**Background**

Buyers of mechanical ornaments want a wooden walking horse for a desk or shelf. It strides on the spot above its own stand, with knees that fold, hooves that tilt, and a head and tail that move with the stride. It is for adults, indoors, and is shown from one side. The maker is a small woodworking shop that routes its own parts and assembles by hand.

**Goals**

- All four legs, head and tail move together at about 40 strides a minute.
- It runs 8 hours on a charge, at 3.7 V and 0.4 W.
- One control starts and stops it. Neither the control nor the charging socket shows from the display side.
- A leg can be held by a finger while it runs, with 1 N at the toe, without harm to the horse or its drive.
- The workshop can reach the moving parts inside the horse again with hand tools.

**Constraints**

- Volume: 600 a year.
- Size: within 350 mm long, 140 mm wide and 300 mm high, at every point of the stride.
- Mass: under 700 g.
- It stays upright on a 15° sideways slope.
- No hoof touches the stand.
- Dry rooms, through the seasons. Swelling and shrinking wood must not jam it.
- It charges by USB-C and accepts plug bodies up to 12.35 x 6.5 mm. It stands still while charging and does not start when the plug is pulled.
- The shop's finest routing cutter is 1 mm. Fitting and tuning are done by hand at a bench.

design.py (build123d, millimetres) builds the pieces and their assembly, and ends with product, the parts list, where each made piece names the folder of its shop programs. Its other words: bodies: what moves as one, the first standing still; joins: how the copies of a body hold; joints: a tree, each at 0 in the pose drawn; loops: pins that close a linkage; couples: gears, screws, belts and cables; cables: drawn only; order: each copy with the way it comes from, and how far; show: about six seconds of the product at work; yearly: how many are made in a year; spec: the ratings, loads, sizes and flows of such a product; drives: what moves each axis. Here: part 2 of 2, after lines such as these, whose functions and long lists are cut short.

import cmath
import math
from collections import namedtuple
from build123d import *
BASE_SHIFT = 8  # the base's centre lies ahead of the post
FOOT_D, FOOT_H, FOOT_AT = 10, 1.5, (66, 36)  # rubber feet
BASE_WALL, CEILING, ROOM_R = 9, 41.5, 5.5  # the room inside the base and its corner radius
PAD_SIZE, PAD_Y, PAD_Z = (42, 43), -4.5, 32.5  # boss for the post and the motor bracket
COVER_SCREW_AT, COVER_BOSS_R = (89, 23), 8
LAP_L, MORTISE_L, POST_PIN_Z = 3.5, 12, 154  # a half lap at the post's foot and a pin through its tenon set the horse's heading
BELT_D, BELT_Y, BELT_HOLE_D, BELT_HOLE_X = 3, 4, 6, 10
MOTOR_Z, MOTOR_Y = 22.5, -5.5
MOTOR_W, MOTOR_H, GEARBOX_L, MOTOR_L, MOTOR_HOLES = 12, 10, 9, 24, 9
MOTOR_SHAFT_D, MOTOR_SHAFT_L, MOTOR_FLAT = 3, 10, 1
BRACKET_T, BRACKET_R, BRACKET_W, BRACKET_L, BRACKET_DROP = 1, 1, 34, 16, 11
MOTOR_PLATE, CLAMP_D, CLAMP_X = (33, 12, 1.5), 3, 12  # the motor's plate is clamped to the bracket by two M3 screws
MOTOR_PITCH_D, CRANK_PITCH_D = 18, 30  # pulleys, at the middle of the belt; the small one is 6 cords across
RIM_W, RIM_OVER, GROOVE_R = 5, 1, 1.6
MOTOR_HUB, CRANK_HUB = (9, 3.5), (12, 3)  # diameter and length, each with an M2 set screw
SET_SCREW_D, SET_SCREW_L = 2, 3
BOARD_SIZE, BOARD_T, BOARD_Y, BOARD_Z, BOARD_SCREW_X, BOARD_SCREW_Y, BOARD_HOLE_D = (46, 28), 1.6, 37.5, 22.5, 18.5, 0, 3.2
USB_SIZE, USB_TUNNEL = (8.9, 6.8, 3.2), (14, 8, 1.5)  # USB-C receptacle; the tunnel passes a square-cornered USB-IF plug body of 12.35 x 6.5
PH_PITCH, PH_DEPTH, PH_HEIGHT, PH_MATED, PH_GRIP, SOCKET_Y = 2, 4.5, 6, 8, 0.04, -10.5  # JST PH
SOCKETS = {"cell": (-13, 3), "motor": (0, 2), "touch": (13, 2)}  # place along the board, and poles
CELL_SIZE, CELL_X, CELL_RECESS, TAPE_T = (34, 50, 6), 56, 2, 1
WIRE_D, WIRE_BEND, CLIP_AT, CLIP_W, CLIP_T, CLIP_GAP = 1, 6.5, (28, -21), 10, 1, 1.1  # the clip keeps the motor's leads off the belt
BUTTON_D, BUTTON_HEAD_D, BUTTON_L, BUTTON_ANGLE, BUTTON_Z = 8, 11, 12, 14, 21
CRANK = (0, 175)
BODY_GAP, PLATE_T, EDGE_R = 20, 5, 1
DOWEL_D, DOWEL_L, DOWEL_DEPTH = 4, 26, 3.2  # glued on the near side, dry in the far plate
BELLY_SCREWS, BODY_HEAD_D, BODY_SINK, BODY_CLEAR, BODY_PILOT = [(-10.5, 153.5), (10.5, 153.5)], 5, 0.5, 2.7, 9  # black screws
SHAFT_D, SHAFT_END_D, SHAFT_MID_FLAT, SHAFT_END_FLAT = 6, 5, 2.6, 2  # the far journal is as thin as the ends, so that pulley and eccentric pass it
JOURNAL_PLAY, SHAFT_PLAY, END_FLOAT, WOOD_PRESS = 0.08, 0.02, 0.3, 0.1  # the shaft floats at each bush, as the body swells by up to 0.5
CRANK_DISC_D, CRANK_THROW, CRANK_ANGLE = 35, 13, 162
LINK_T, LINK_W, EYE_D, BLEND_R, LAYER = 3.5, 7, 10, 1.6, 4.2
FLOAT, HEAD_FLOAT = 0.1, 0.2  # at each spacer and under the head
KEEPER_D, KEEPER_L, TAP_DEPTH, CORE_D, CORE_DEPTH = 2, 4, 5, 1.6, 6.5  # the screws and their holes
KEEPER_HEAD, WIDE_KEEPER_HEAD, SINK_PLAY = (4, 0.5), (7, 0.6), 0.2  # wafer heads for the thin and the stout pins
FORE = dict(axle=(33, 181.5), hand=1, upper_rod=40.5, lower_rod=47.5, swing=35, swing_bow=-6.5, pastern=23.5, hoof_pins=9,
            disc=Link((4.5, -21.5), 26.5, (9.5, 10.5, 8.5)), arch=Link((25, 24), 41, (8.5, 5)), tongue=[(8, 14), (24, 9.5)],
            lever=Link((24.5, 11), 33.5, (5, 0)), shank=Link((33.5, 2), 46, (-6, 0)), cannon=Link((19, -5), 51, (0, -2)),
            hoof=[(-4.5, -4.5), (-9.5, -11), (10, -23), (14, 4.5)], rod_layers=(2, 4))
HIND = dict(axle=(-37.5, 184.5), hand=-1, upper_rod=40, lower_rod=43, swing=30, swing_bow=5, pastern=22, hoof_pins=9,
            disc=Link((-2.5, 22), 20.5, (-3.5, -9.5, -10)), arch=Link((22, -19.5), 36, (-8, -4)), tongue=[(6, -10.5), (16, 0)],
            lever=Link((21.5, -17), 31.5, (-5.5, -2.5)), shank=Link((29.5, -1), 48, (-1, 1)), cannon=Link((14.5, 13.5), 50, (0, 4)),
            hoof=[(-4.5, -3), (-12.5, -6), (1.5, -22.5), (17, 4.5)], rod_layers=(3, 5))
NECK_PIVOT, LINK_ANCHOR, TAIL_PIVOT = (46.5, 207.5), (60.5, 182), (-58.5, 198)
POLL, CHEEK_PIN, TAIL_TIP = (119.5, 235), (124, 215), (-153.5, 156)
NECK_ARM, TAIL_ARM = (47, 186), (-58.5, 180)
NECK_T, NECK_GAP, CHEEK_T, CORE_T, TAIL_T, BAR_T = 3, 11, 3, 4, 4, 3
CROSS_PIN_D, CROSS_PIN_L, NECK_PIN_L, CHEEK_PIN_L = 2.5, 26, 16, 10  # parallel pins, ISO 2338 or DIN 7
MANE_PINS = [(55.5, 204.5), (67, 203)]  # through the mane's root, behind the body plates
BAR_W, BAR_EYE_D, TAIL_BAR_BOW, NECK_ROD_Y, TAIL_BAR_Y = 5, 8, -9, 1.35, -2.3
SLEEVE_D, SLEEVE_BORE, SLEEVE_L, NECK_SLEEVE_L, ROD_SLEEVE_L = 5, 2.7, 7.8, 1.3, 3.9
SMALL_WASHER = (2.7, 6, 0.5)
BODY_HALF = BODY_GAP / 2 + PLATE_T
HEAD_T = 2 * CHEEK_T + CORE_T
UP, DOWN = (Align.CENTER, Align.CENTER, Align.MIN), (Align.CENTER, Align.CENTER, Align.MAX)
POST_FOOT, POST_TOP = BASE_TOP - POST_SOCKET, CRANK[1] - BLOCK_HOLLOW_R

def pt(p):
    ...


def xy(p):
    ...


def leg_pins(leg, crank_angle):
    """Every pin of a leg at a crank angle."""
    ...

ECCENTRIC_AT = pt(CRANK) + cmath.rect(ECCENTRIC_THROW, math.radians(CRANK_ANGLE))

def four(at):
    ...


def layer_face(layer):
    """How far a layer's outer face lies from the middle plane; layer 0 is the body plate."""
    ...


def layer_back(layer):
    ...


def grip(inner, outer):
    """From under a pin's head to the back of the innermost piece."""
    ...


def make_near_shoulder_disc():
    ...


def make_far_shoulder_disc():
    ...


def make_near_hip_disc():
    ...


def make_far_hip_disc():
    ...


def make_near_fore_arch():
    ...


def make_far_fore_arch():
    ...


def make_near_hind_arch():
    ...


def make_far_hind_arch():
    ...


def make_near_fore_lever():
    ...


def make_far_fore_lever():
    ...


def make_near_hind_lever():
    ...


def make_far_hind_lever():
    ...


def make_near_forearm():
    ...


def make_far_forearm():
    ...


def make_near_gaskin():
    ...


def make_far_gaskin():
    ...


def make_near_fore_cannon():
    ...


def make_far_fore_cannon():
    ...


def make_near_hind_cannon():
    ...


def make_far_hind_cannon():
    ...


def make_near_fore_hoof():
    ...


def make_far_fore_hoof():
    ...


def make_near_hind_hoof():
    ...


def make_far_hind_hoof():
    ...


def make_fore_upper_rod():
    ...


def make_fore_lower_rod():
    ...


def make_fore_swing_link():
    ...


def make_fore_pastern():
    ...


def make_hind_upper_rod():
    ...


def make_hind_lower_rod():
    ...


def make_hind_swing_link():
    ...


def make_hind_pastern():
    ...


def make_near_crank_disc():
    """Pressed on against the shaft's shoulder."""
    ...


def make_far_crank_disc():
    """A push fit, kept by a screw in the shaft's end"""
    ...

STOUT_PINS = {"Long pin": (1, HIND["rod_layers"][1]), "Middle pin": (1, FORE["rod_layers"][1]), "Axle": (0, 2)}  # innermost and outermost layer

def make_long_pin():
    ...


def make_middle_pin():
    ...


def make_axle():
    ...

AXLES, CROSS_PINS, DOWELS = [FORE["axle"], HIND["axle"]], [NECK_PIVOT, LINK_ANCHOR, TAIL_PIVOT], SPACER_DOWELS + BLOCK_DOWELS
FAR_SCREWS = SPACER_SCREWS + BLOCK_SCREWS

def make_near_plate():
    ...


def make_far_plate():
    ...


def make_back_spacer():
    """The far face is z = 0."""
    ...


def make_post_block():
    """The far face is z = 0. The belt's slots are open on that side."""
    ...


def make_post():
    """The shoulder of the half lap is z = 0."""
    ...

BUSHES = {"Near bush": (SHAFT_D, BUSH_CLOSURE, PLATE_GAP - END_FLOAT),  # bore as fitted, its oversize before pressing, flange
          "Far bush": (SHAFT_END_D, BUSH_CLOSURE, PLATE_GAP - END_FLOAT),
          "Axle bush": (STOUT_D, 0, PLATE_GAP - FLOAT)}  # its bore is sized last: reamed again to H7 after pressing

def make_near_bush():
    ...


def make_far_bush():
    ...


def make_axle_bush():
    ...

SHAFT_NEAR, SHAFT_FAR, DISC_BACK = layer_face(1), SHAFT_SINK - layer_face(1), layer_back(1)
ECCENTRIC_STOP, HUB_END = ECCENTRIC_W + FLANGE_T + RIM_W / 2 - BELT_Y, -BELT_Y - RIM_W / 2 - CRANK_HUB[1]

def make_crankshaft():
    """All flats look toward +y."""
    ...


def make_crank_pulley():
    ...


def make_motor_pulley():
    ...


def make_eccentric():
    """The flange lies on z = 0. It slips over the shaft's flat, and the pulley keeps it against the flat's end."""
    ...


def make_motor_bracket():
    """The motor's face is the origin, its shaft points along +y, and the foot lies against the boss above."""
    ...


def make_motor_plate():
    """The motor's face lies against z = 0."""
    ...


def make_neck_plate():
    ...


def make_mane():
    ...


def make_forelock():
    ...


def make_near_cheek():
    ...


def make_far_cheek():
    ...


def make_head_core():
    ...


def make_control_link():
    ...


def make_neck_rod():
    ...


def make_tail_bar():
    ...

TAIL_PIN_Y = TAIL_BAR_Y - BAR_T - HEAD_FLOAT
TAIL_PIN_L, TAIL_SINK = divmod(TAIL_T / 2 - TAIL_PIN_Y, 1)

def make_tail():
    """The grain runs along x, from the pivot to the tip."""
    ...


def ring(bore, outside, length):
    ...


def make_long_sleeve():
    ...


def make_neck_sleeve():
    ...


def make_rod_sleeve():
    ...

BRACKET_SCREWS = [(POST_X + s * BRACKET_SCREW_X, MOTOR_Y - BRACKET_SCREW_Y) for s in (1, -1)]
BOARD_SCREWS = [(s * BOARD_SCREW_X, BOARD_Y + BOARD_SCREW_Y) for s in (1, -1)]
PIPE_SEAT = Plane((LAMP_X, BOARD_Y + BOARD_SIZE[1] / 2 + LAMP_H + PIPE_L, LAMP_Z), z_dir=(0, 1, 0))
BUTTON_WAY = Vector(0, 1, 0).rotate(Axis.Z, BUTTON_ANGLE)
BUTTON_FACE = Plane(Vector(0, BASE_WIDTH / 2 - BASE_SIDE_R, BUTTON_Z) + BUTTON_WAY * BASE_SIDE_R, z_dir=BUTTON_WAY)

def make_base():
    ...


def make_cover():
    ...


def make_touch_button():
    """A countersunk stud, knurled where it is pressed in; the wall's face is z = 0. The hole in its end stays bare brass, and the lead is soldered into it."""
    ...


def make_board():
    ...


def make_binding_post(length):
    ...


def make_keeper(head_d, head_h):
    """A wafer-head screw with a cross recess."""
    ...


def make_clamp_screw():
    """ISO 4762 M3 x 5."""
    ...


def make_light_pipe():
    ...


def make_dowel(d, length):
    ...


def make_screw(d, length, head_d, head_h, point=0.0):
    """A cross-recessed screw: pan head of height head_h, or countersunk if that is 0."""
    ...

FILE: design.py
def make_set_screw():
    with BuildPart() as screw:
        Cylinder(SET_SCREW_D / 2, SET_SCREW_L, align=DOWN)
        chamfer(screw.faces().sort_by(Axis.Z)[0].edges(), 0.25)
        with BuildSketch():
            RegularPolygon(0.45, 6, major_radius=False)
        extrude(amount=-1.2, mode=Mode.SUBTRACT)
    return screw.part


def make_motor_case():
    with BuildPart() as motor:
        with BuildSketch():
            Circle(MOTOR_W / 2)
            Rectangle(MOTOR_W, MOTOR_H, mode=Mode.INTERSECT)
        extrude(amount=-MOTOR_L)
        Box(MOTOR_W, MOTOR_H, GEARBOX_L, align=DOWN)
        Cylinder(2, 0.7, align=UP)
        with Locations((0, 0, -MOTOR_L)):
            Cylinder(2.5, 1, align=DOWN)
            with GridLocations(MOTOR_HOLES, 0, 2, 1):
                Box(0.4, 1.5, 1.5, align=DOWN)
        with GridLocations(MOTOR_HOLES, 0, 2, 1):
            Hole(0.8, 3)
        Hole(MOTOR_SHAFT_D / 2 + SHAFT_PLAY, 4)
    return motor.part


def make_motor_shaft():
    with BuildPart() as shaft:
        with Locations((0, 0, -3.9)):
            Cylinder((MOTOR_SHAFT_D - SHAFT_PLAY) / 2, MOTOR_SHAFT_L + 3.9, align=UP)
        with Locations((0, MOTOR_FLAT, 2)):
            Box(MOTOR_SHAFT_D, 1, MOTOR_SHAFT_L, align=(Align.CENTER, Align.MIN, Align.MIN), mode=Mode.SUBTRACT)
    return shaft.part


def make_belt():
    """The motor's axis is the origin, the crankshaft's lies on y."""
    span, small, large = CRANK[1] - MOTOR_Z, MOTOR_PITCH_D / 2, CRANK_PITCH_D / 2
    way = cmath.exp(-1j * math.asin((large - small) / span))
    (x0, y0), (x1, y1) = xy(small * way), xy(span * 1j + large * way)
    with BuildPart() as belt:
        with BuildLine() as path:
            run = Line((x0, y0), (x1, y1))
            ThreePointArc((x1, y1), (0, span + large), (-x1, y1))
            Line((-x1, y1), (-x0, y0))
            ThreePointArc((-x0, y0), (0, -small), (x0, y0))
        with BuildSketch(Plane(run @ 0, z_dir=run % 0)):
            Circle(BELT_D / 2)
        sweep(path=path.wire())
    return belt.part


def make_foot():
    with BuildPart() as foot:
        Cone(FOOT_D / 2 - 0.8, FOOT_D / 2, FOOT_H, align=DOWN)
    return foot.part


def make_cell():
    with BuildPart() as cell:
        Box(*CELL_SIZE, align=DOWN)
        fillet(cell.edges().filter_by(Axis.Y), 2)
    return cell.part


def make_tape():
    with BuildPart() as tape:
        Box(CELL_SIZE[0] - 10, CELL_SIZE[1] - 10, TAPE_T, align=DOWN)
    return tape.part


def make_wire_clip():
    """An adhesive pad on z = 0 with a springy finger below it; the wires run along y."""
    root, under = CLIP_W / 2 - CLIP_T, -CLIP_T - CLIP_GAP
    with BuildPart() as clip:
        Box(CLIP_W, CLIP_W, CLIP_T, align=DOWN)
        with BuildSketch(Plane.XZ):
            Polygon((root, -CLIP_T), (root - CLIP_T, -CLIP_T), (root - CLIP_T, under), (CLIP_T - root, under), (-root, under - CLIP_T), (root, under - CLIP_T), align=None)
        extrude(amount=CLIP_W / 4, both=True)
    return clip.part


def make_usb_socket():
    """USB-C receptacle, mouth 8.34 x 2.56 toward +y at the origin."""
    with BuildPart() as socket:
        for size, depth, mode in (((USB_SIZE[0], USB_SIZE[2]), USB_SIZE[1], Mode.ADD), ((8.34, 2.56), 6.2, Mode.SUBTRACT)):
            with BuildSketch(Plane.XZ):
                with Locations((0, USB_SIZE[2] / 2)):
                    RectangleRounded(*size, size[1] / 2 - 0.3)
            extrude(amount=depth, mode=mode)
        with Locations((0, -1.5, USB_SIZE[2] / 2)):
            Box(6.7, 5, 0.7, align=(Align.CENTER, Align.MAX, Align.CENTER))
    return socket.part


def make_ph_socket(poles):
    with BuildPart() as socket:
        Box(PH_PITCH * poles + 1.9, PH_DEPTH, PH_HEIGHT, align=UP)
        with Locations((0, 0, 1.5)):
            Box(PH_PITCH * poles + 0.8, PH_DEPTH - 1.2, PH_HEIGHT, align=UP, mode=Mode.SUBTRACT)
            Box(1, PH_DEPTH, PH_HEIGHT, align=(Align.CENTER, Align.MIN, Align.MIN), mode=Mode.SUBTRACT)
    return socket.part


def make_ph_plug(poles):
    with BuildPart() as plug:
        with Locations((0, 0, 1.5)):
            Box(PH_PITCH * poles + 0.8 + PH_GRIP, PH_DEPTH - 1.2 + PH_GRIP, PH_MATED - 1.5, align=UP)
            Box(0.9, PH_DEPTH / 2, PH_MATED - 1.5, align=(Align.CENTER, Align.MIN, Align.MIN))
        with Locations((0, 0, PH_MATED)):
            Box(PH_PITCH * poles + 1.8, PH_DEPTH, 1, align=DOWN)
    return plug.part


# ---- Where the copies lie. The near flank is side -1, the far flank side 1.
def flat(at, y, toward=None, angle=0):
    """Stands a flat piece in the flank's plane: its origin at a point and y, its thickness toward the viewer."""
    turn = math.degrees(cmath.phase(pt(toward) - pt(at))) if toward else angle
    return Pos(xy(at)[0], y, xy(at)[1]) * Rot(90, 0, 0) * Rot(0, 0, turn)


def outward(at, side, depth):
    """A round piece on a pin's axis, with its z pointing away from the middle plane."""
    return Pos(xy(at)[0], side * depth, xy(at)[1]) * Rot(-90 * side, 0, 0)


def in_layer(at, toward, side, layer, way):
    """A link in its layer, with its z along way * y."""
    return flat(at, side * (layer_back(layer) if way == side else layer_face(layer)), toward) * Rot(180 * (way > 0), 0, 0)


COPIES, BODIES, JOINTS, LOOPS, FLANK_STEPS, AXLE_SCREWS = {}, {"frame": []}, [], [], {}, {}


def lay(piece, place, body):
    """Enters a copy and gives its name."""
    COPIES.setdefault(piece, []).append(place)
    BODIES.setdefault(body, []).append(name := f"{piece}-{len(COPIES[piece])}")
    return name


def copies(piece, shape):
    return [place * shape for place in COPIES[piece]]


def hinge(name, on, moves, at, y=0):
    JOINTS.append({"name": name, "type": "hinge", "on": on, "moves": moves, "at": [xy(at)[0], y, xy(at)[1]], "axis": [0, -1, 0]})


def loop(a, b, at, y=0):
    LOOPS.append({"between": [a, b], "at": [xy(at)[0], y, xy(at)[1]], "axis": [0, -1, 0]})


def put(names, way, travel=45):
    return {"put": [names] if isinstance(names, str) else list(names), "from": list(way), "travel": travel}


def pivot(at, side, inner, outer, body, stout=False):
    """A pin through these layers and the screw in its end."""
    length = grip(inner, outer) if stout else math.floor(grip(inner, outer))
    piece = next(name for name, layers in STOUT_PINS.items() if layers == (inner, outer)) if stout else f"Pin 3x{length}"
    place = outward(at, side, layer_face(outer) + HEAD_FLOAT)
    return lay(piece, place, body), lay("Wide screw" if stout else "Pivot screw", place * Pos(0, 0, -length) * FROM_BELOW, body)


FROM_BELOW, NEAR, FAR, ABOVE, BELOW = Rot(180, 0, 0), (0, -1, 0), (0, 1, 0), (0, 0, 1), (0, 0, -1)
ON_CRANK = flat(CRANK, 0, angle=CRANK_ANGLE + 90)
FORE_LINKS = dict(disc="shoulder disc", arch="fore arch", swing="fore swing link", lever="fore lever", shank="forearm", cannon="fore cannon",
                  pastern="fore pastern", hoof="fore hoof", upper="fore upper rod", lower="fore lower rod")
HIND_LINKS = dict(disc="hip disc", arch="hind arch", swing="hind swing link", lever="hind lever", shank="gaskin", cannon="hind cannon",
                  pastern="hind pastern", hoof="hind hoof", upper="hind upper rod", lower="hind lower rod")
hinge("motor", "frame", "motor shaft", (0, MOTOR_Z), MOTOR_Y)
hinge("crank", "frame", "crank", CRANK)
for side, flank, crank_angle in ((-1, "Near", CRANK_ANGLE), (1, "Far", CRANK_ANGLE + 180)):
    layers, pivots, axles = {1: ["@crank" if side < 0 else "Far crank disc-1"]}, {}, []
    for leg, names in ((FORE, FORE_LINKS), (HIND, HIND_LINKS)):
        at, (upper, lower) = leg_pins(leg, crank_angle), leg["rod_layers"]
        # each link: its layer, the pin at its origin, the pin on its x axis, and the link and pin that it hangs on
        links = dict(disc=(1, "axle", "top", "frame", "axle"), swing=(2, "axle", "low", "frame", "axle"),
                     upper=(upper, "crank", "top", "crank", "crank"), lower=(lower, "crank", "low", "crank", "crank"),
                     arch=(1, "low", "outer", "swing", "low"), lever=(3, "side", "inner", "disc", "side"),
                     shank=(4, "inner", "fetlock", "lever", "inner"), cannon=(3, "outer", "hoof", "arch", "outer"),
                     hoof=(4, "hoof", "tip", "cannon", "hoof"), pastern=(5, "fetlock", "tip", "shank", "fetlock"))
        shared = dict(upper=-side, lower=-side, swing=-1, pastern=-1)  # the same piece on both flanks, and the way that its z points
        body = {role: f"{flank.lower()} {names[role]}" for role in links} | {"frame": "frame", "crank": "crank"}
        for role, (layer, origin, toward, parent, pin) in links.items():
            piece = (names if role in shared else body)[role].capitalize()
            layers.setdefault(layer, []).append(lay(piece, in_layer(at[origin], at[toward], side, layer, shared.get(role, side)), body[role]))
            hinge(body[role], body[parent], body[role], at[pin], side * (layer_face(layer) - LINK_T / 2))
        for a, b, pin in (("upper", "disc", "top"), ("lower", "arch", "low"), ("lever", "arch", "crown"), ("shank", "cannon", "knee"), ("pastern", "hoof", "tip")):
            loop(body[a], body[b], at[pin], side * (layer_face(links[a][0]) - LINK_T / 2))
        for pin, host, outer in (("top", "disc", upper), ("side", "disc", 3), ("low", "arch", lower), ("crown", "arch", 3), ("outer", "arch", 3),
                                 ("inner", "lever", 4), ("knee", "cannon", 4), ("hoof", "cannon", 4), ("fetlock", "shank", 5), ("tip", "hoof", 5)):
            pivots.setdefault(links[host][0], []).append(pivot(at[pin], side, links[host][0], outer, body[host], stout=pin == "low"))
        axles.append(pivot(at["axle"], side, 0, 2, "frame", stout=True))
    pivots[1].append(pivot(at["crank"], side, 1, 5, "crank", stout=True))
    # A flank is built outer side down in a routed nest, which has a pocket for each pin's head. The standing pins locate every link.
    inside = (0, -side, 0)
    FLANK_STEPS[flank] = [{"put": [pin for pin, _ in sum(pivots.values(), axles)]}]
    for k in sorted(layers, reverse=True):
        FLANK_STEPS[flank].append(put(layers[k], inside, 30))
        if k in pivots:
            FLANK_STEPS[flank].append(put([screw for _, screw in pivots[k]], inside, 10))
    AXLE_SCREWS[flank] = [screw for _, screw in axles]
CRANK_SCREW = lay("Wide screw", outward(CRANK, 1, -SHAFT_FAR), "crank")
TAIL_PIVOT_PARTS = (lay(f"Pin 3x{TAIL_PIN_L:g}", flat(TAIL_ARM, TAIL_PIN_Y), "tail"),
                    lay("Pivot screw", outward(TAIL_ARM, 1, TAIL_PIN_Y + TAIL_PIN_L), "tail"))

ON_BASE = Pos(BASE_SHIFT, 0, FOOT_H)
ON_MOTOR = Pos(0, MOTOR_Y, MOTOR_Z) * Rot(-90, 0, 0)
ON_BOARD = ON_BASE * Pos(0, BOARD_Y, BOARD_Z) * Rot(0, 180, 0)
CRANK_PULLEY = ON_CRANK * Pos(0, 0, -BELT_Y) * Rot(0, 180, 0)
MOTOR_PULLEY = ON_MOTOR * Pos(0, 0, BELT_Y - MOTOR_Y) * Rot(0, 180, 0)
CRANK_SCREW_Z, MOTOR_SCREW_Z = (RIM_W / 2 + hub[1] / 2 for hub in (CRANK_HUB, MOTOR_HUB))
CELL_TOP = CEILING + CELL_RECESS - TAPE_T
SOCKET_AT = {name: ON_BOARD * Pos(x, SOCKET_Y, BOARD_T) for name, (x, _) in SOCKETS.items()}

if __name__ == "__main__":
    assembly = Compound(children=[
        ON_BASE * make_base(),  # Base-1
        ON_BASE * make_cover(),  # Cover-1
        *[ON_BASE * Pos(x, y) * FROM_BELOW * make_screw(2.5, 12, 5, 0, 3) for x, y in four(COVER_SCREW_AT)],  # Cover screw
        *[ON_BASE * Pos(x, y) * make_foot() for x, y in four(FOOT_AT)],  # Foot
        Pos(0, 0, POST_FOOT) * make_post(),  # Post-1
        Pos(0, MOTOR_Y, MOTOR_Z) * make_motor_bracket(),  # Motor bracket-1
        *[ON_BASE * Pos(x, y, PAD_Z - BRACKET_T) * FROM_BELOW * make_screw(2.9, 9.5, 5.5, 2.4, 2.3) for x, y in BRACKET_SCREWS],  # Pan screw
        *[ON_BASE * Pos(x, y, BOARD_Z - BOARD_T) * FROM_BELOW * make_screw(2.9, 9.5, 5.5, 2.4, 2.3) for x, y in BOARD_SCREWS],  # Pan screw
        ON_MOTOR * make_motor_case(),  # Gearmotor-1
        ON_MOTOR * make_motor_shaft(),  # Motor shaft-1
        ON_MOTOR * make_motor_plate(),  # Motor plate-1
        *[ON_MOTOR * Pos(s * MOTOR_HOLES / 2, 0, MOTOR_PLATE[2]) * make_screw(1.6, 4, 3.2, 1.3) for s in (1, -1)],  # Motor screw
        *[ON_MOTOR * Pos(s * CLAMP_X, 0, -BRACKET_T) * FROM_BELOW * make_clamp_screw() for s in (1, -1)],  # Clamp screw
        MOTOR_PULLEY * make_motor_pulley(),  # Motor pulley-1
        MOTOR_PULLEY * Pos(0, MOTOR_FLAT + SET_SCREW_L, MOTOR_SCREW_Z) * Rot(-90, 0, 0) * make_set_screw(),  # Set screw-1
        flat((0, MOTOR_Z), BELT_Y) * make_belt(),  # Belt-1
        ON_BOARD * make_board(),  # Board-1
        ON_BOARD * Pos(0, BOARD_SIZE[1] / 2, BOARD_T) * make_usb_socket(),  # USB socket-1
        SOCKET_AT["cell"] * make_ph_socket(3),  # Cell socket-1
        SOCKET_AT["cell"] * make_ph_plug(3),  # Cell plug-1
        *[SOCKET_AT[name] * make_ph_socket(2) for name in ("motor", "touch")],  # Lead socket
        *[SOCKET_AT[name] * make_ph_plug(2) for name in ("motor", "touch")],  # Lead plug
        ON_BASE * Pos(CELL_X, 0, CELL_TOP + TAPE_T) * make_tape(),  # Foam tape-1
        ON_BASE * Pos(CELL_X, 0, CELL_TOP) * make_cell(),  # Cell-1
        Pos(*CLIP_AT, FOOT_H + CEILING) * make_wire_clip(),  # Wire clip-1
        ON_BASE * BUTTON_FACE.location * make_touch_button(),  # Touch button-1
        ON_BASE * PIPE_SEAT.location * make_light_pipe(),  # Light pipe-1
        flat(CRANK, -BODY_GAP / 2) * make_near_plate(),  # Near plate-1
        flat(CRANK, BODY_GAP / 2) * make_far_plate(),  # Far plate-1
        flat(CRANK, BODY_GAP / 2) * make_back_spacer(),  # Back spacer-1
        flat(CRANK, BODY_GAP / 2) * make_post_block(),  # Post block-1
        flat((0, POST_PIN_Z), NECK_PIN_L / 2) * make_dowel(CROSS_PIN_D, NECK_PIN_L),  # Post pin-1
        *[flat(at, DOWEL_L / 2) * make_dowel(DOWEL_D, DOWEL_L) for at in DOWELS],  # Dowel
        *[outward(at, -1, BODY_HALF - BODY_SINK) * make_screw(2.5, 12, 5, 0, 3) for at in BELLY_SCREWS],  # Belly screw
        *[outward(at, 1, BODY_HALF - BODY_SINK) * make_screw(2.5, 12, 5, 0, 3) for at in FAR_SCREWS],  # Plate screw
        outward(CRANK, -1, BODY_HALF) * make_near_bush(),  # Near bush-1
        outward(CRANK, 1, BODY_HALF) * make_far_bush(),  # Far bush-1
        *[outward(at, s, BODY_HALF) * make_axle_bush() for s in (-1, 1) for at in AXLES],  # Axle bush
        ON_CRANK * make_crankshaft(),  # Crankshaft-1
        CRANK_PULLEY * make_crank_pulley(),  # Crank pulley-1
        CRANK_PULLEY * Pos(0, SHAFT_MID_FLAT + SET_SCREW_L, CRANK_SCREW_Z) * Rot(-90, 0, 0) * make_set_screw(),  # Set screw-2
        ON_CRANK * Pos(0, 0, ECCENTRIC_STOP) * Rot(0, 180, 0) * make_eccentric(),  # Eccentric-1
        flat(ECCENTRIC_AT, NECK_ROD_Y, NECK_ARM) * make_neck_rod(),  # Neck rod-1
        *[flat(at, CROSS_PIN_L / 2) * make_dowel(CROSS_PIN_D, CROSS_PIN_L) for at in CROSS_PINS],  # Cross pin
        *[outward(at, s, BODY_GAP / 2 - FLOAT - SLEEVE_L) * make_long_sleeve() for s in (-1, 1) for at in (LINK_ANCHOR, TAIL_PIVOT)],  # Long sleeve
        *[outward(NECK_PIVOT, s, BODY_GAP / 2 - FLOAT - NECK_SLEEVE_L) * make_neck_sleeve() for s in (-1, 1)],  # Neck sleeve
        *[flat(NECK_PIVOT, y, POLL) * make_neck_plate() for y in (-NECK_GAP / 2, NECK_GAP / 2 + NECK_T)],  # Neck plate
        flat(NECK_PIVOT, NECK_GAP / 2, POLL) * make_mane(),  # Mane-1
        *[flat(at, NECK_PIN_L / 2) * make_dowel(CROSS_PIN_D, NECK_PIN_L) for at in MANE_PINS],  # Mane pin
        flat(NECK_ARM, NECK_PIN_L / 2) * make_dowel(CROSS_PIN_D, NECK_PIN_L),  # Neck arm pin-1
        flat(NECK_ARM, NECK_GAP / 2 - FLOAT) * make_rod_sleeve(),  # Rod sleeve-1
        flat(NECK_ARM, NECK_ROD_Y - BAR_T - FLOAT) * ring(*SMALL_WASHER),  # Small washer-1
        flat(POLL, NECK_PIN_L / 2) * make_dowel(CROSS_PIN_D, NECK_PIN_L),  # Poll pin-1
        flat(POLL, -CORE_T / 2) * make_near_cheek(),  # Near cheek-1
        flat(POLL, CORE_T / 2) * make_far_cheek(),  # Far cheek-1
        flat(POLL, CORE_T / 2) * make_head_core(),  # Head core-1
        flat(POLL, HEAD_T / 2) * make_forelock(),  # Forelock-1
        flat(CHEEK_PIN, CHEEK_PIN_L / 2) * make_dowel(CROSS_PIN_D, CHEEK_PIN_L),  # Cheek pin-1
        flat(LINK_ANCHOR, LINK_T / 2, CHEEK_PIN) * make_control_link(),  # Control link-1
        flat(TAIL_PIVOT, TAIL_T / 2, TAIL_TIP) * make_tail(),  # Tail-1
        flat(NECK_ARM, TAIL_BAR_Y, TAIL_ARM) * make_tail_bar(),  # Tail bar-1
        ON_CRANK * Pos(0, 0, DISC_BACK) * make_near_crank_disc(),  # Near crank disc-1
        ON_CRANK * Pos(0, 0, -DISC_BACK) * Rot(0, 180, 0) * make_far_crank_disc(),  # Far crank disc-1
        *copies("Near shoulder disc", make_near_shoulder_disc()),  # Near shoulder disc
        *copies("Far shoulder disc", make_far_shoulder_disc()),  # Far shoulder disc
        *copies("Near hip disc", make_near_hip_disc()),  # Near hip disc
        *copies("Far hip disc", make_far_hip_disc()),  # Far hip disc
        *copies("Near fore arch", make_near_fore_arch()),  # Near fore arch
        *copies("Far fore arch", make_far_fore_arch()),  # Far fore arch
        *copies("Near hind arch", make_near_hind_arch()),  # Near hind arch
        *copies("Far hind arch", make_far_hind_arch()),  # Far hind arch
        *copies("Near fore lever", make_near_fore_lever()),  # Near fore lever
        *copies("Far fore lever", make_far_fore_lever()),  # Far fore lever
        *copies("Near hind lever", make_near_hind_lever()),  # Near hind lever
        *copies("Far hind lever", make_far_hind_lever()),  # Far hind lever
        *copies("Near forearm", make_near_forearm()),  # Near forearm
        *copies("Far forearm", make_far_forearm()),  # Far forearm
        *copies("Near gaskin", make_near_gaskin()),  # Near gaskin
        *copies("Far gaskin", make_far_gaskin()),  # Far gaskin
        *copies("Near fore cannon", make_near_fore_cannon()),  # Near fore cannon
        *copies("Far fore cannon", make_far_fore_cannon()),  # Far fore cannon
        *copies("Near hind cannon", make_near_hind_cannon()),  # Near hind cannon
        *copies("Far hind cannon", make_far_hind_cannon()),  # Far hind cannon
        *copies("Near fore hoof", make_near_fore_hoof()),  # Near fore hoof
        *copies("Far fore hoof", make_far_fore_hoof()),  # Far fore hoof
        *copies("Near hind hoof", make_near_hind_hoof()),  # Near hind hoof
        *copies("Far hind hoof", make_far_hind_hoof()),  # Far hind hoof
        *copies("Fore upper rod", make_fore_upper_rod()),  # Fore upper rod
        *copies("Fore lower rod", make_fore_lower_rod()),  # Fore lower rod
        *copies("Fore swing link", make_fore_swing_link()),  # Fore swing link
        *copies("Fore pastern", make_fore_pastern()),  # Fore pastern
        *copies("Hind upper rod", make_hind_upper_rod()),  # Hind upper rod
        *copies("Hind lower rod", make_hind_lower_rod()),  # Hind lower rod
        *copies("Hind swing link", make_hind_swing_link()),  # Hind swing link
        *copies("Hind pastern", make_hind_pastern()),  # Hind pastern

        *copies("Long pin", make_long_pin()),  # Long pin
        *copies("Middle pin", make_middle_pin()),  # Middle pin
        *copies("Axle", make_axle()),  # Axle
        *copies("Pin 3x7", make_binding_post(7)),  # Pin 3x7
        *copies("Pin 3x10", make_binding_post(10)),  # Pin 3x10
        *copies("Pin 3x14", make_binding_post(14)),  # Pin 3x14
        *copies("Pivot screw", make_keeper(*KEEPER_HEAD)),  # Pivot screw
        *copies("Wide screw", make_keeper(*WIDE_KEEPER_HEAD)),  # Wide screw
    ])

# ---- The product
BODIES["motor shaft"] = ["Motor shaft-1", "Motor pulley-1", "Set screw-1"]
BODIES["crank"] += ["Crankshaft-1", "Crank pulley-1", "Set screw-2", "Eccentric-1", "Near crank disc-1", "Far crank disc-1"]
BODIES["neck"] = ["Neck plate-1", "Neck plate-2", "Mane-1", "Mane pin-1", "Mane pin-2", "Neck arm pin-1", "Rod sleeve-1", "Small washer-1", "Poll pin-1"]
BODIES["tail"] += ["Tail-1"]
BODIES["head"] = ["Near cheek-1", "Far cheek-1", "Head core-1", "Forelock-1", "Cheek pin-1"]
BODIES |= {"neck rod": ["Neck rod-1"], "control link": ["Control link-1"], "tail bar": ["Tail bar-1"]}
hinge("neck", "frame", "neck", NECK_PIVOT)
hinge("neck rod", "crank", "neck rod", ECCENTRIC_AT)
hinge("head", "neck", "head", POLL)
hinge("control link", "frame", "control link", LINK_ANCHOR)
hinge("tail", "frame", "tail", TAIL_PIVOT)
hinge("tail bar", "neck", "tail bar", NECK_ARM, TAIL_BAR_Y - BAR_T / 2)
loop("neck rod", "neck", NECK_ARM)
loop("control link", "head", CHEEK_PIN)
loop("tail bar", "tail", TAIL_ARM, TAIL_BAR_Y - BAR_T / 2)

NECK_PLATES, CHEEKS = ["Neck plate-1", "Neck plate-2"], ["Near cheek-1", "Far cheek-1"]
several = lambda piece, *numbers: [f"{piece}-{k}" for k in numbers]
JOINS = [[a, b, how] for first, second, how in (
    (["Post-1"], ["Base-1", "Post block-1"], "glue"),
    (["Post pin-1"], ["Post-1", "Post block-1"], "glue"),
    (["Back spacer-1", "Post block-1", *several("Dowel", 1, 2, 3, 4), *several("Cross pin", 1, 2, 3)], ["Near plate-1"], "glue"),
    (several("Dowel", 1, 2), ["Back spacer-1"], "glue"),
    (several("Dowel", 3, 4), ["Post block-1"], "glue"),
    (["Near bush-1", *several("Axle bush", 1, 2)], ["Near plate-1"], "press"),
    (["Far bush-1", *several("Axle bush", 3, 4)], ["Far plate-1"], "press"),
    (["Near crank disc-1"], ["Crankshaft-1"], "press"),
    (["Mane-1", *several("Mane pin", 1, 2), "Neck arm pin-1", "Poll pin-1"], NECK_PLATES, "glue"),
    (several("Mane pin", 1, 2), ["Mane-1"], "glue"),
    (["Head core-1"], CHEEKS, "glue"),
    (["Forelock-1"], ["Head core-1", *CHEEKS], "glue"),
    (["Cheek pin-1"], CHEEKS, "glue"),
    (["Touch button-1"], ["Base-1"], "press"),
    (["Foam tape-1"], ["Base-1", "Cell-1"], "glue"),
    (["Wire clip-1", "Light pipe-1"], ["Base-1"], "glue"),
    (several("Foot", 1, 2, 3, 4), ["Cover-1"], "glue"),
    (["USB socket-1", "Cell socket-1", *several("Lead socket", 1, 2)], ["Board-1"], "solder"),
    (["Cell plug-1"], ["Cell socket-1"], "press"),
    (["Lead plug-1"], ["Lead socket-1"], "press"),
    (["Lead plug-2"], ["Lead socket-2"], "press")) for a in first for b in second]

ORDER = [
    {"put": ["Base-1"]},
    put("Touch button-1", BUTTON_WAY, 15),
    put("Light pipe-1", FAR, 12),
    {"group": "horse", "steps": [
        {"group": "crank", "steps": [{"put": ["Near crank disc-1"]}, put("Crankshaft-1", FAR, 10)]},
        *FLANK_STEPS["Near"],
        {"group": "near half", "steps": [
            {"put": ["Near plate-1"]},
            put(["Near bush-1", *several("Axle bush", 1, 2)], NEAR, 10),  # then ream the axle bushes in the plate
            put([*several("Dowel", 1, 2, 3, 4), *several("Cross pin", 1, 2, 3)], FAR, 10),
            put(["Back spacer-1", "Post block-1"], FAR, 30),
            put(several("Belly screw", 1, 2), NEAR, 15),
            put("Post-1", BELOW, 15),
            put("Post pin-1", FAR, 25)]},
        put("@near half", FAR, 45),
        put(AXLE_SCREWS["Near"], FAR, 25),
        put(["Eccentric-1", "Neck sleeve-1", *several("Long sleeve", 1, 2)], FAR, 30),
        {"group": "neck", "steps": [{"put": ["Neck plate-1"]}, put([*several("Mane pin", 1, 2), "Neck arm pin-1", "Poll pin-1"], FAR, 10), put("Mane-1", FAR, 20)]},
        put("@neck", FAR, 30),
        {"group": "tail", "steps": [{"put": [TAIL_PIVOT_PARTS[0]]}, put("Tail bar-1", FAR, 10), put("Tail-1", FAR, 10), put(TAIL_PIVOT_PARTS[1], FAR, 10)]},
        put("@tail", FAR, 30),
        put("Small washer-1", FAR, 20),
        put("Neck rod-1", FAR, 30),
        {"group": "head", "steps": [{"put": ["Near cheek-1"]}, put(["Head core-1", "Cheek pin-1"], FAR, 10), put("Control link-1", FAR, 12),
                                    put("Far cheek-1", FAR, 10), put("Forelock-1", (0.4, 0, 0.9), 15)]},
        put("@head", FAR, 30),
        put(["Rod sleeve-1", "Crank pulley-1"], FAR, 25),
        put("Set screw-2", Vector(BELOW).rotate(Axis.Y, 90 - CRANK_ANGLE), 20),
        put("Neck plate-2", FAR, 20),
        put(["Neck sleeve-2", *several("Long sleeve", 3, 4)], FAR, 20)]},
    put("@horse", ABOVE, 25),
    {"group": "drive", "steps": [{"put": ["Gearmotor-1", "Motor shaft-1"]}, put("Motor plate-1", FAR, 12), put(several("Motor screw", 1, 2), FAR, 12),
                                 put("Motor bracket-1", ABOVE, 20), put(several("Clamp screw", 1, 2), NEAR, 8),
                                 put("Motor pulley-1", FAR, 12), put("Set screw-1", BELOW, 12)]},
    put("@drive", BELOW),
    put(several("Pan screw", 1, 2), BELOW),
    # With the far side off, the endless belt is hung over the crank pulley and into the block's slots, dropped through the base's slit
    # and stretched over the motor pulley. The far side comes off again, legs and all, with its three screws and the one in the crankshaft.
    {"put": ["Belt-1"], "in_place": "threaded"},
    {"group": "far side", "steps": [
        *FLANK_STEPS["Far"],
        {"group": "far plate", "steps": [{"put": ["Far plate-1"]}, put(["Far bush-1", *several("Axle bush", 3, 4)], FAR, 10)]},  # then ream the axle bushes in the plate
        put("@far plate", NEAR, 15),
        put(AXLE_SCREWS["Far"], NEAR, 10)]},
    put("@far side", FAR, 20),
    put(several("Plate screw", 1, 2, 3), FAR, 40),
    {"put": [CRANK_SCREW], "path": [[0, 5, 0], [-8, 0, -1], [0, 25, 0]]},  # between the rods; it is driven with the crank turned so that none covers it
    put(["Foam tape-1", "Wire clip-1"], BELOW),
    put("Cell-1", BELOW),
    {"group": "electronics", "steps": [{"put": ["Board-1"]}, put(["USB socket-1", "Cell socket-1", *several("Lead socket", 1, 2)], BELOW, 10)]},
    put("@electronics", BELOW),
    put(several("Pan screw", 3, 4), BELOW),
    put(["Cell plug-1", *several("Lead plug", 1, 2)], BELOW),
    put("Cover-1", BELOW, 10),
    put([*several("Cover screw", 1, 2, 3, 4), *several("Foot", 1, 2, 3, 4)], BELOW, 15),
]


def lead(finish, socket, pole, *way):
    """A wire from a part along a way of (point, direction) into one pole of a plug."""
    end = (SOCKET_AT[socket] * Pos(PH_PITCH * (pole - (SOCKETS[socket][1] + 1) / 2), 0, PH_MATED)).position
    run = Vector(1, 0, 0) if socket == "touch" else Vector(FAR)
    under = end + (Vector(BELOW) - run) * WIRE_BEND
    return {"d": WIRE_D, "finish": finish, "through": [["frame", list(p), list(d)] for p, d in (*way, (under, run), (end, ABOVE))]}


TERMINAL_Y, CELL_END = MOTOR_Y - MOTOR_L - 1.5, (BASE_SHIFT + CELL_X - CELL_SIZE[0] / 2, FOOT_H + CELL_TOP - CELL_SIZE[2] / 2)
CLIP_WIRE_Z = FOOT_H + CEILING - CLIP_T - CLIP_GAP / 2
BUTTON_END = (ON_BASE * BUTTON_FACE.location * Pos(0, 0, -BUTTON_L)).position


def made(material, finish, *names):
    return {name: {"folder": name.lower().replace(" ", "_"), "material": material, "finish": finish} for name in names}


def tapped_end(z):
    return [{"male": False, "d": KEEPER_D, "pitch": 0.4, "from": [0, 0, z], "to": [0, 0, z + TAP_DEPTH]}]


def binding_post(length):
    return {"bought": f"binding post M2, barrel 3 x {length}, plain flat head 5 x 1", "material": "stainless steel 304", "finish": "stainless steel", "threads": tapped_end(-length)}


def keeper(head_d, head_h):
    return {"bought": f"wafer-head screw M2 x {KEEPER_L}, head {head_d} x {head_h}, cross recess PH0", "material": "steel", "finish": "nickel",
            "threads": [{"male": True, "d": KEEPER_D, "pitch": 0.4, "from": [0, 0, 0], "to": [0, 0, -KEEPER_L]}]}


def set_screw_thread(bore, hub, z):
    return [{"male": False, "d": SET_SCREW_D, "pitch": 0.4, "from": [0, hub[0] / 2, z], "to": [0, bore / 2, z]}]


GEARMOTOR = "N20 DC gear motor 3.7 V 0.3 W, 150:1, 75 rpm"
HANDED = [f"{flank} {names[role]}" for names in (FORE_LINKS, HIND_LINKS) for role in ("disc", "arch", "lever", "shank", "cannon") for flank in ("Near", "Far")]
product = {
    "name": "Walking horse automaton",
    "yearly": 600,
    "pieces": {
        **made("walnut", "walnut", "Base", "Mane", "Forelock", "Tail", "Near fore hoof", "Far fore hoof", "Near hind hoof", "Far hind hoof"),
        **made("beech", "beech", "Post", "Near plate", "Far plate", "Back spacer", "Post block", "Neck rod", "Neck plate", "Near cheek", "Far cheek",
               "Head core", "Control link", "Tail bar", "Near crank disc", "Far crank disc", "Fore upper rod", "Fore lower rod", "Hind upper rod",
               "Hind lower rod", "Fore swing link", "Hind swing link", "Fore pastern", "Hind pastern", *HANDED),
        **made("plywood", "plywood", "Cover"),
        **made("acetal (POM)", "white plastic", "Long sleeve", "Neck sleeve", "Rod sleeve", "Eccentric", *BUSHES),
        **made("galvanised steel DX51D", "zinc steel", "Motor bracket"),
        **made("brass C360", "nickel", "Touch button"),
        **made("FR4", "green plastic", "Board"),
        "Crank pulley": {"folder": "crank_pulley", "material": "aluminium 6061-T6", "finish": "aluminium", "threads": set_screw_thread(SHAFT_D, CRANK_HUB, CRANK_SCREW_Z)},
        "Motor pulley": {"folder": "motor_pulley", "material": "aluminium 6061-T6", "finish": "aluminium", "threads": set_screw_thread(MOTOR_SHAFT_D, MOTOR_HUB, MOTOR_SCREW_Z)},
        "Motor plate": {"folder": "motor_plate", "material": "galvanised steel DX51D", "finish": "zinc steel",
                        "threads": [{"male": False, "d": CLAMP_D, "pitch": 0.5, "from": [s * CLAMP_X, 0, 0], "to": [s * CLAMP_X, 0, MOTOR_PLATE[2]]} for s in (1, -1)]},
        **{name: made("stainless steel 303", "stainless steel", name)[name] | {"threads": tapped_end(end)}
           for name, end in (("Crankshaft", SHAFT_FAR), *((pin, -grip(*layers)) for pin, layers in STOUT_PINS.items()))},
        **{f"Pin 3x{length}": binding_post(length) for length in (7, 10, 14)},
        "Pivot screw": keeper(*KEEPER_HEAD),
        "Wide screw": keeper(*WIDE_KEEPER_HEAD),
        "Small washer": {"bought": "NYLON M2.5"},
        "Cross pin": {"bought": "ISO2338 2.5x26"},
        **{name: {"bought": "ISO2338 2.5x16"} for name in ("Neck arm pin", "Poll pin", "Mane pin", "Post pin")},
        "Cheek pin": {"bought": "ISO2338 2.5x10"},
        "Dowel": {"bought": "beech dowel 4 x 26", "material": "beech", "finish": "beech"},
        "Belly screw": {"bought": "WOOD 2.5x12", "finish": "blackened steel"},
        "Plate screw": {"bought": "WOOD 2.5x12", "finish": "blackened steel"},
        "Cover screw": {"bought": "WOOD 2.5x12"},
        "Pan screw": {"bought": "TAPPING 2.9x9.5"},
        "Motor screw": {"bought": "ISO7045 M1.6x4"},
        "Clamp screw": {"bought": "ISO4762 M3x5"},
        "Set screw": {"bought": "ISO4026 M2x3"},
        "Foot": {"bought": "FOOT 10x1.5"},
        "Light pipe": {"bought": "panel light pipe 4 x 9, head 5 x 1, frosted face", "material": "PC", "finish": "clear", "grams": 0.15},
        "Gearmotor": {"bought": GEARMOTOR, "material": "steel", "finish": "steel", "grams": 9.3,
                      "threads": [{"male": False, "d": 1.6, "pitch": 0.35, "from": [s * MOTOR_HOLES / 2, 0, 0], "to": [s * MOTOR_HOLES / 2, 0, -3]} for s in (1, -1)]},
        "Motor shaft": {"bought": GEARMOTOR, "material": "steel", "finish": "steel", "grams": 0.7},
        "Belt": {"bought": "endless round polyurethane belt 3 x 355, 70 Shore A", "material": "TPU", "finish": "black rubber", "grams": 3.2},
        "Cell": {"bought": "lithium polymer cell 603450, 3.7 V 1000 mAh, with protection circuit and 10k thermistor", "material": "aluminium", "finish": "aluminium", "grams": 20},
        "Foam tape": {"bought": "double-sided foam tape 24 x 40 x 1", "material": "foam", "finish": "grey foam", "grams": 0.2},
        "Wire clip": {"bought": "self-adhesive nylon wire clip 10 x 10", "material": "PA6", "finish": "white plastic", "grams": 0.15},
        "USB socket": {"bought": "USB-C receptacle GCT USB4125, 6 pins, 5 V 3 A", "material": "stainless steel 304", "finish": "stainless steel", "grams": 0.6},
        "Cell socket": {"bought": "JST PH header B3B-PH-K, 2 A", "material": "PA6", "finish": "white plastic", "grams": 0.2},
        "Cell plug": {"bought": "JST PH plug PHR-3, 2 A", "material": "PA6", "finish": "white plastic", "grams": 0.15},
        "Lead socket": {"bought": "JST PH header B2B-PH-K, 2 A", "material": "PA6", "finish": "white plastic", "grams": 0.15},
        "Lead plug": {"bought": "JST PH plug PHR-2, 2 A", "material": "PA6", "finish": "white plastic", "grams": 0.1},
    },
    "bodies": BODIES,
    "joins": JOINS,
    "joints": JOINTS,
    "loops": LOOPS,
    "couples": [{"follows": "motor", "drive": "crank", "between": ["Motor pulley-1", "Crank pulley-1"], "belt": "Belt-1"}],
    # The gearmotor gives 0.04 N m rated, 0.15 stalled and 75 rpm running light; the belt reduces 1.67 to 1.
    # The horse takes 0.01 N m. Stretched 7%, with 2.5 N in each run, the belt slips at 0.06 N m, so a held leg doesn't stall the motor.
    "drives": [{"joint": "crank", "by": ["Gearmotor-1", "Motor shaft-1"], "rated": 0.05, "peak": 0.06, "speed": 240}],
    # VBUS: 5 V, 0.3 A from the USB-C socket to the charger and its two lamps. It also switches +3V0 off, so the horse stands still
    # while it is plugged in, and stays off when the plug is pulled.
    # VBAT: 3.7 V from the cell through a 1 A resettable fuse; 0.1 A running, 0.6 A stalled. Its third wire is the thermistor, to the charger.
    # +3V0: 3 V, under 1 mA from a regulator on VBAT, keeps the motor's ripple from the touch chip.
    # Motor: low-side transistor with flyback diode, red and black pair through the clip to the middle plug.
    # Touch button: one wire to the latching touch chip, which starts and stops the motor, and stops it by itself after an hour.
    "cables": [
        *[lead(finish, "motor", pole, ((x, TERMINAL_Y, MOTOR_Z), NEAR), ((14, 2 * pole - 46, 30), (1, 0, 0.7)),
               *[((CLIP_AT[0] + 3 - 2 * pole, CLIP_AT[1] + s * CLIP_W / 3, CLIP_WIRE_Z), FAR) for s in (-1, 1)], ((27 - 2 * pole, -5, 22), (-0.3, 0.2, -1)))
          for finish, pole, x in (("red plastic", 1, -MOTOR_HOLES / 2), ("black plastic", 2, MOTOR_HOLES / 2))],
        *[lead(finish, "cell", pole, ((CELL_END[0], 6 - 2 * pole, CELL_END[1]), (-1, 0, 0)), ((34 - 2 * pole, 6 - 2 * pole, 24), BELOW))
          for finish, pole in (("red plastic", 1), ("black plastic", 2), ("yellow plastic", 3))],
        lead("white plastic", "touch", 2, (BUTTON_END, -BUTTON_WAY), ((-27, 29, 15), (1, -0.4, -0.6))),
    ],
    "order": ORDER,
    "show": [{"move": {"crank": 1440}, "seconds": 6, "steady": True}],
    "spec": {"size": [310, 125, 250], "grams": 604.5, "volts": 3.7, "watts": 0.4, "run_hours": 8},
}
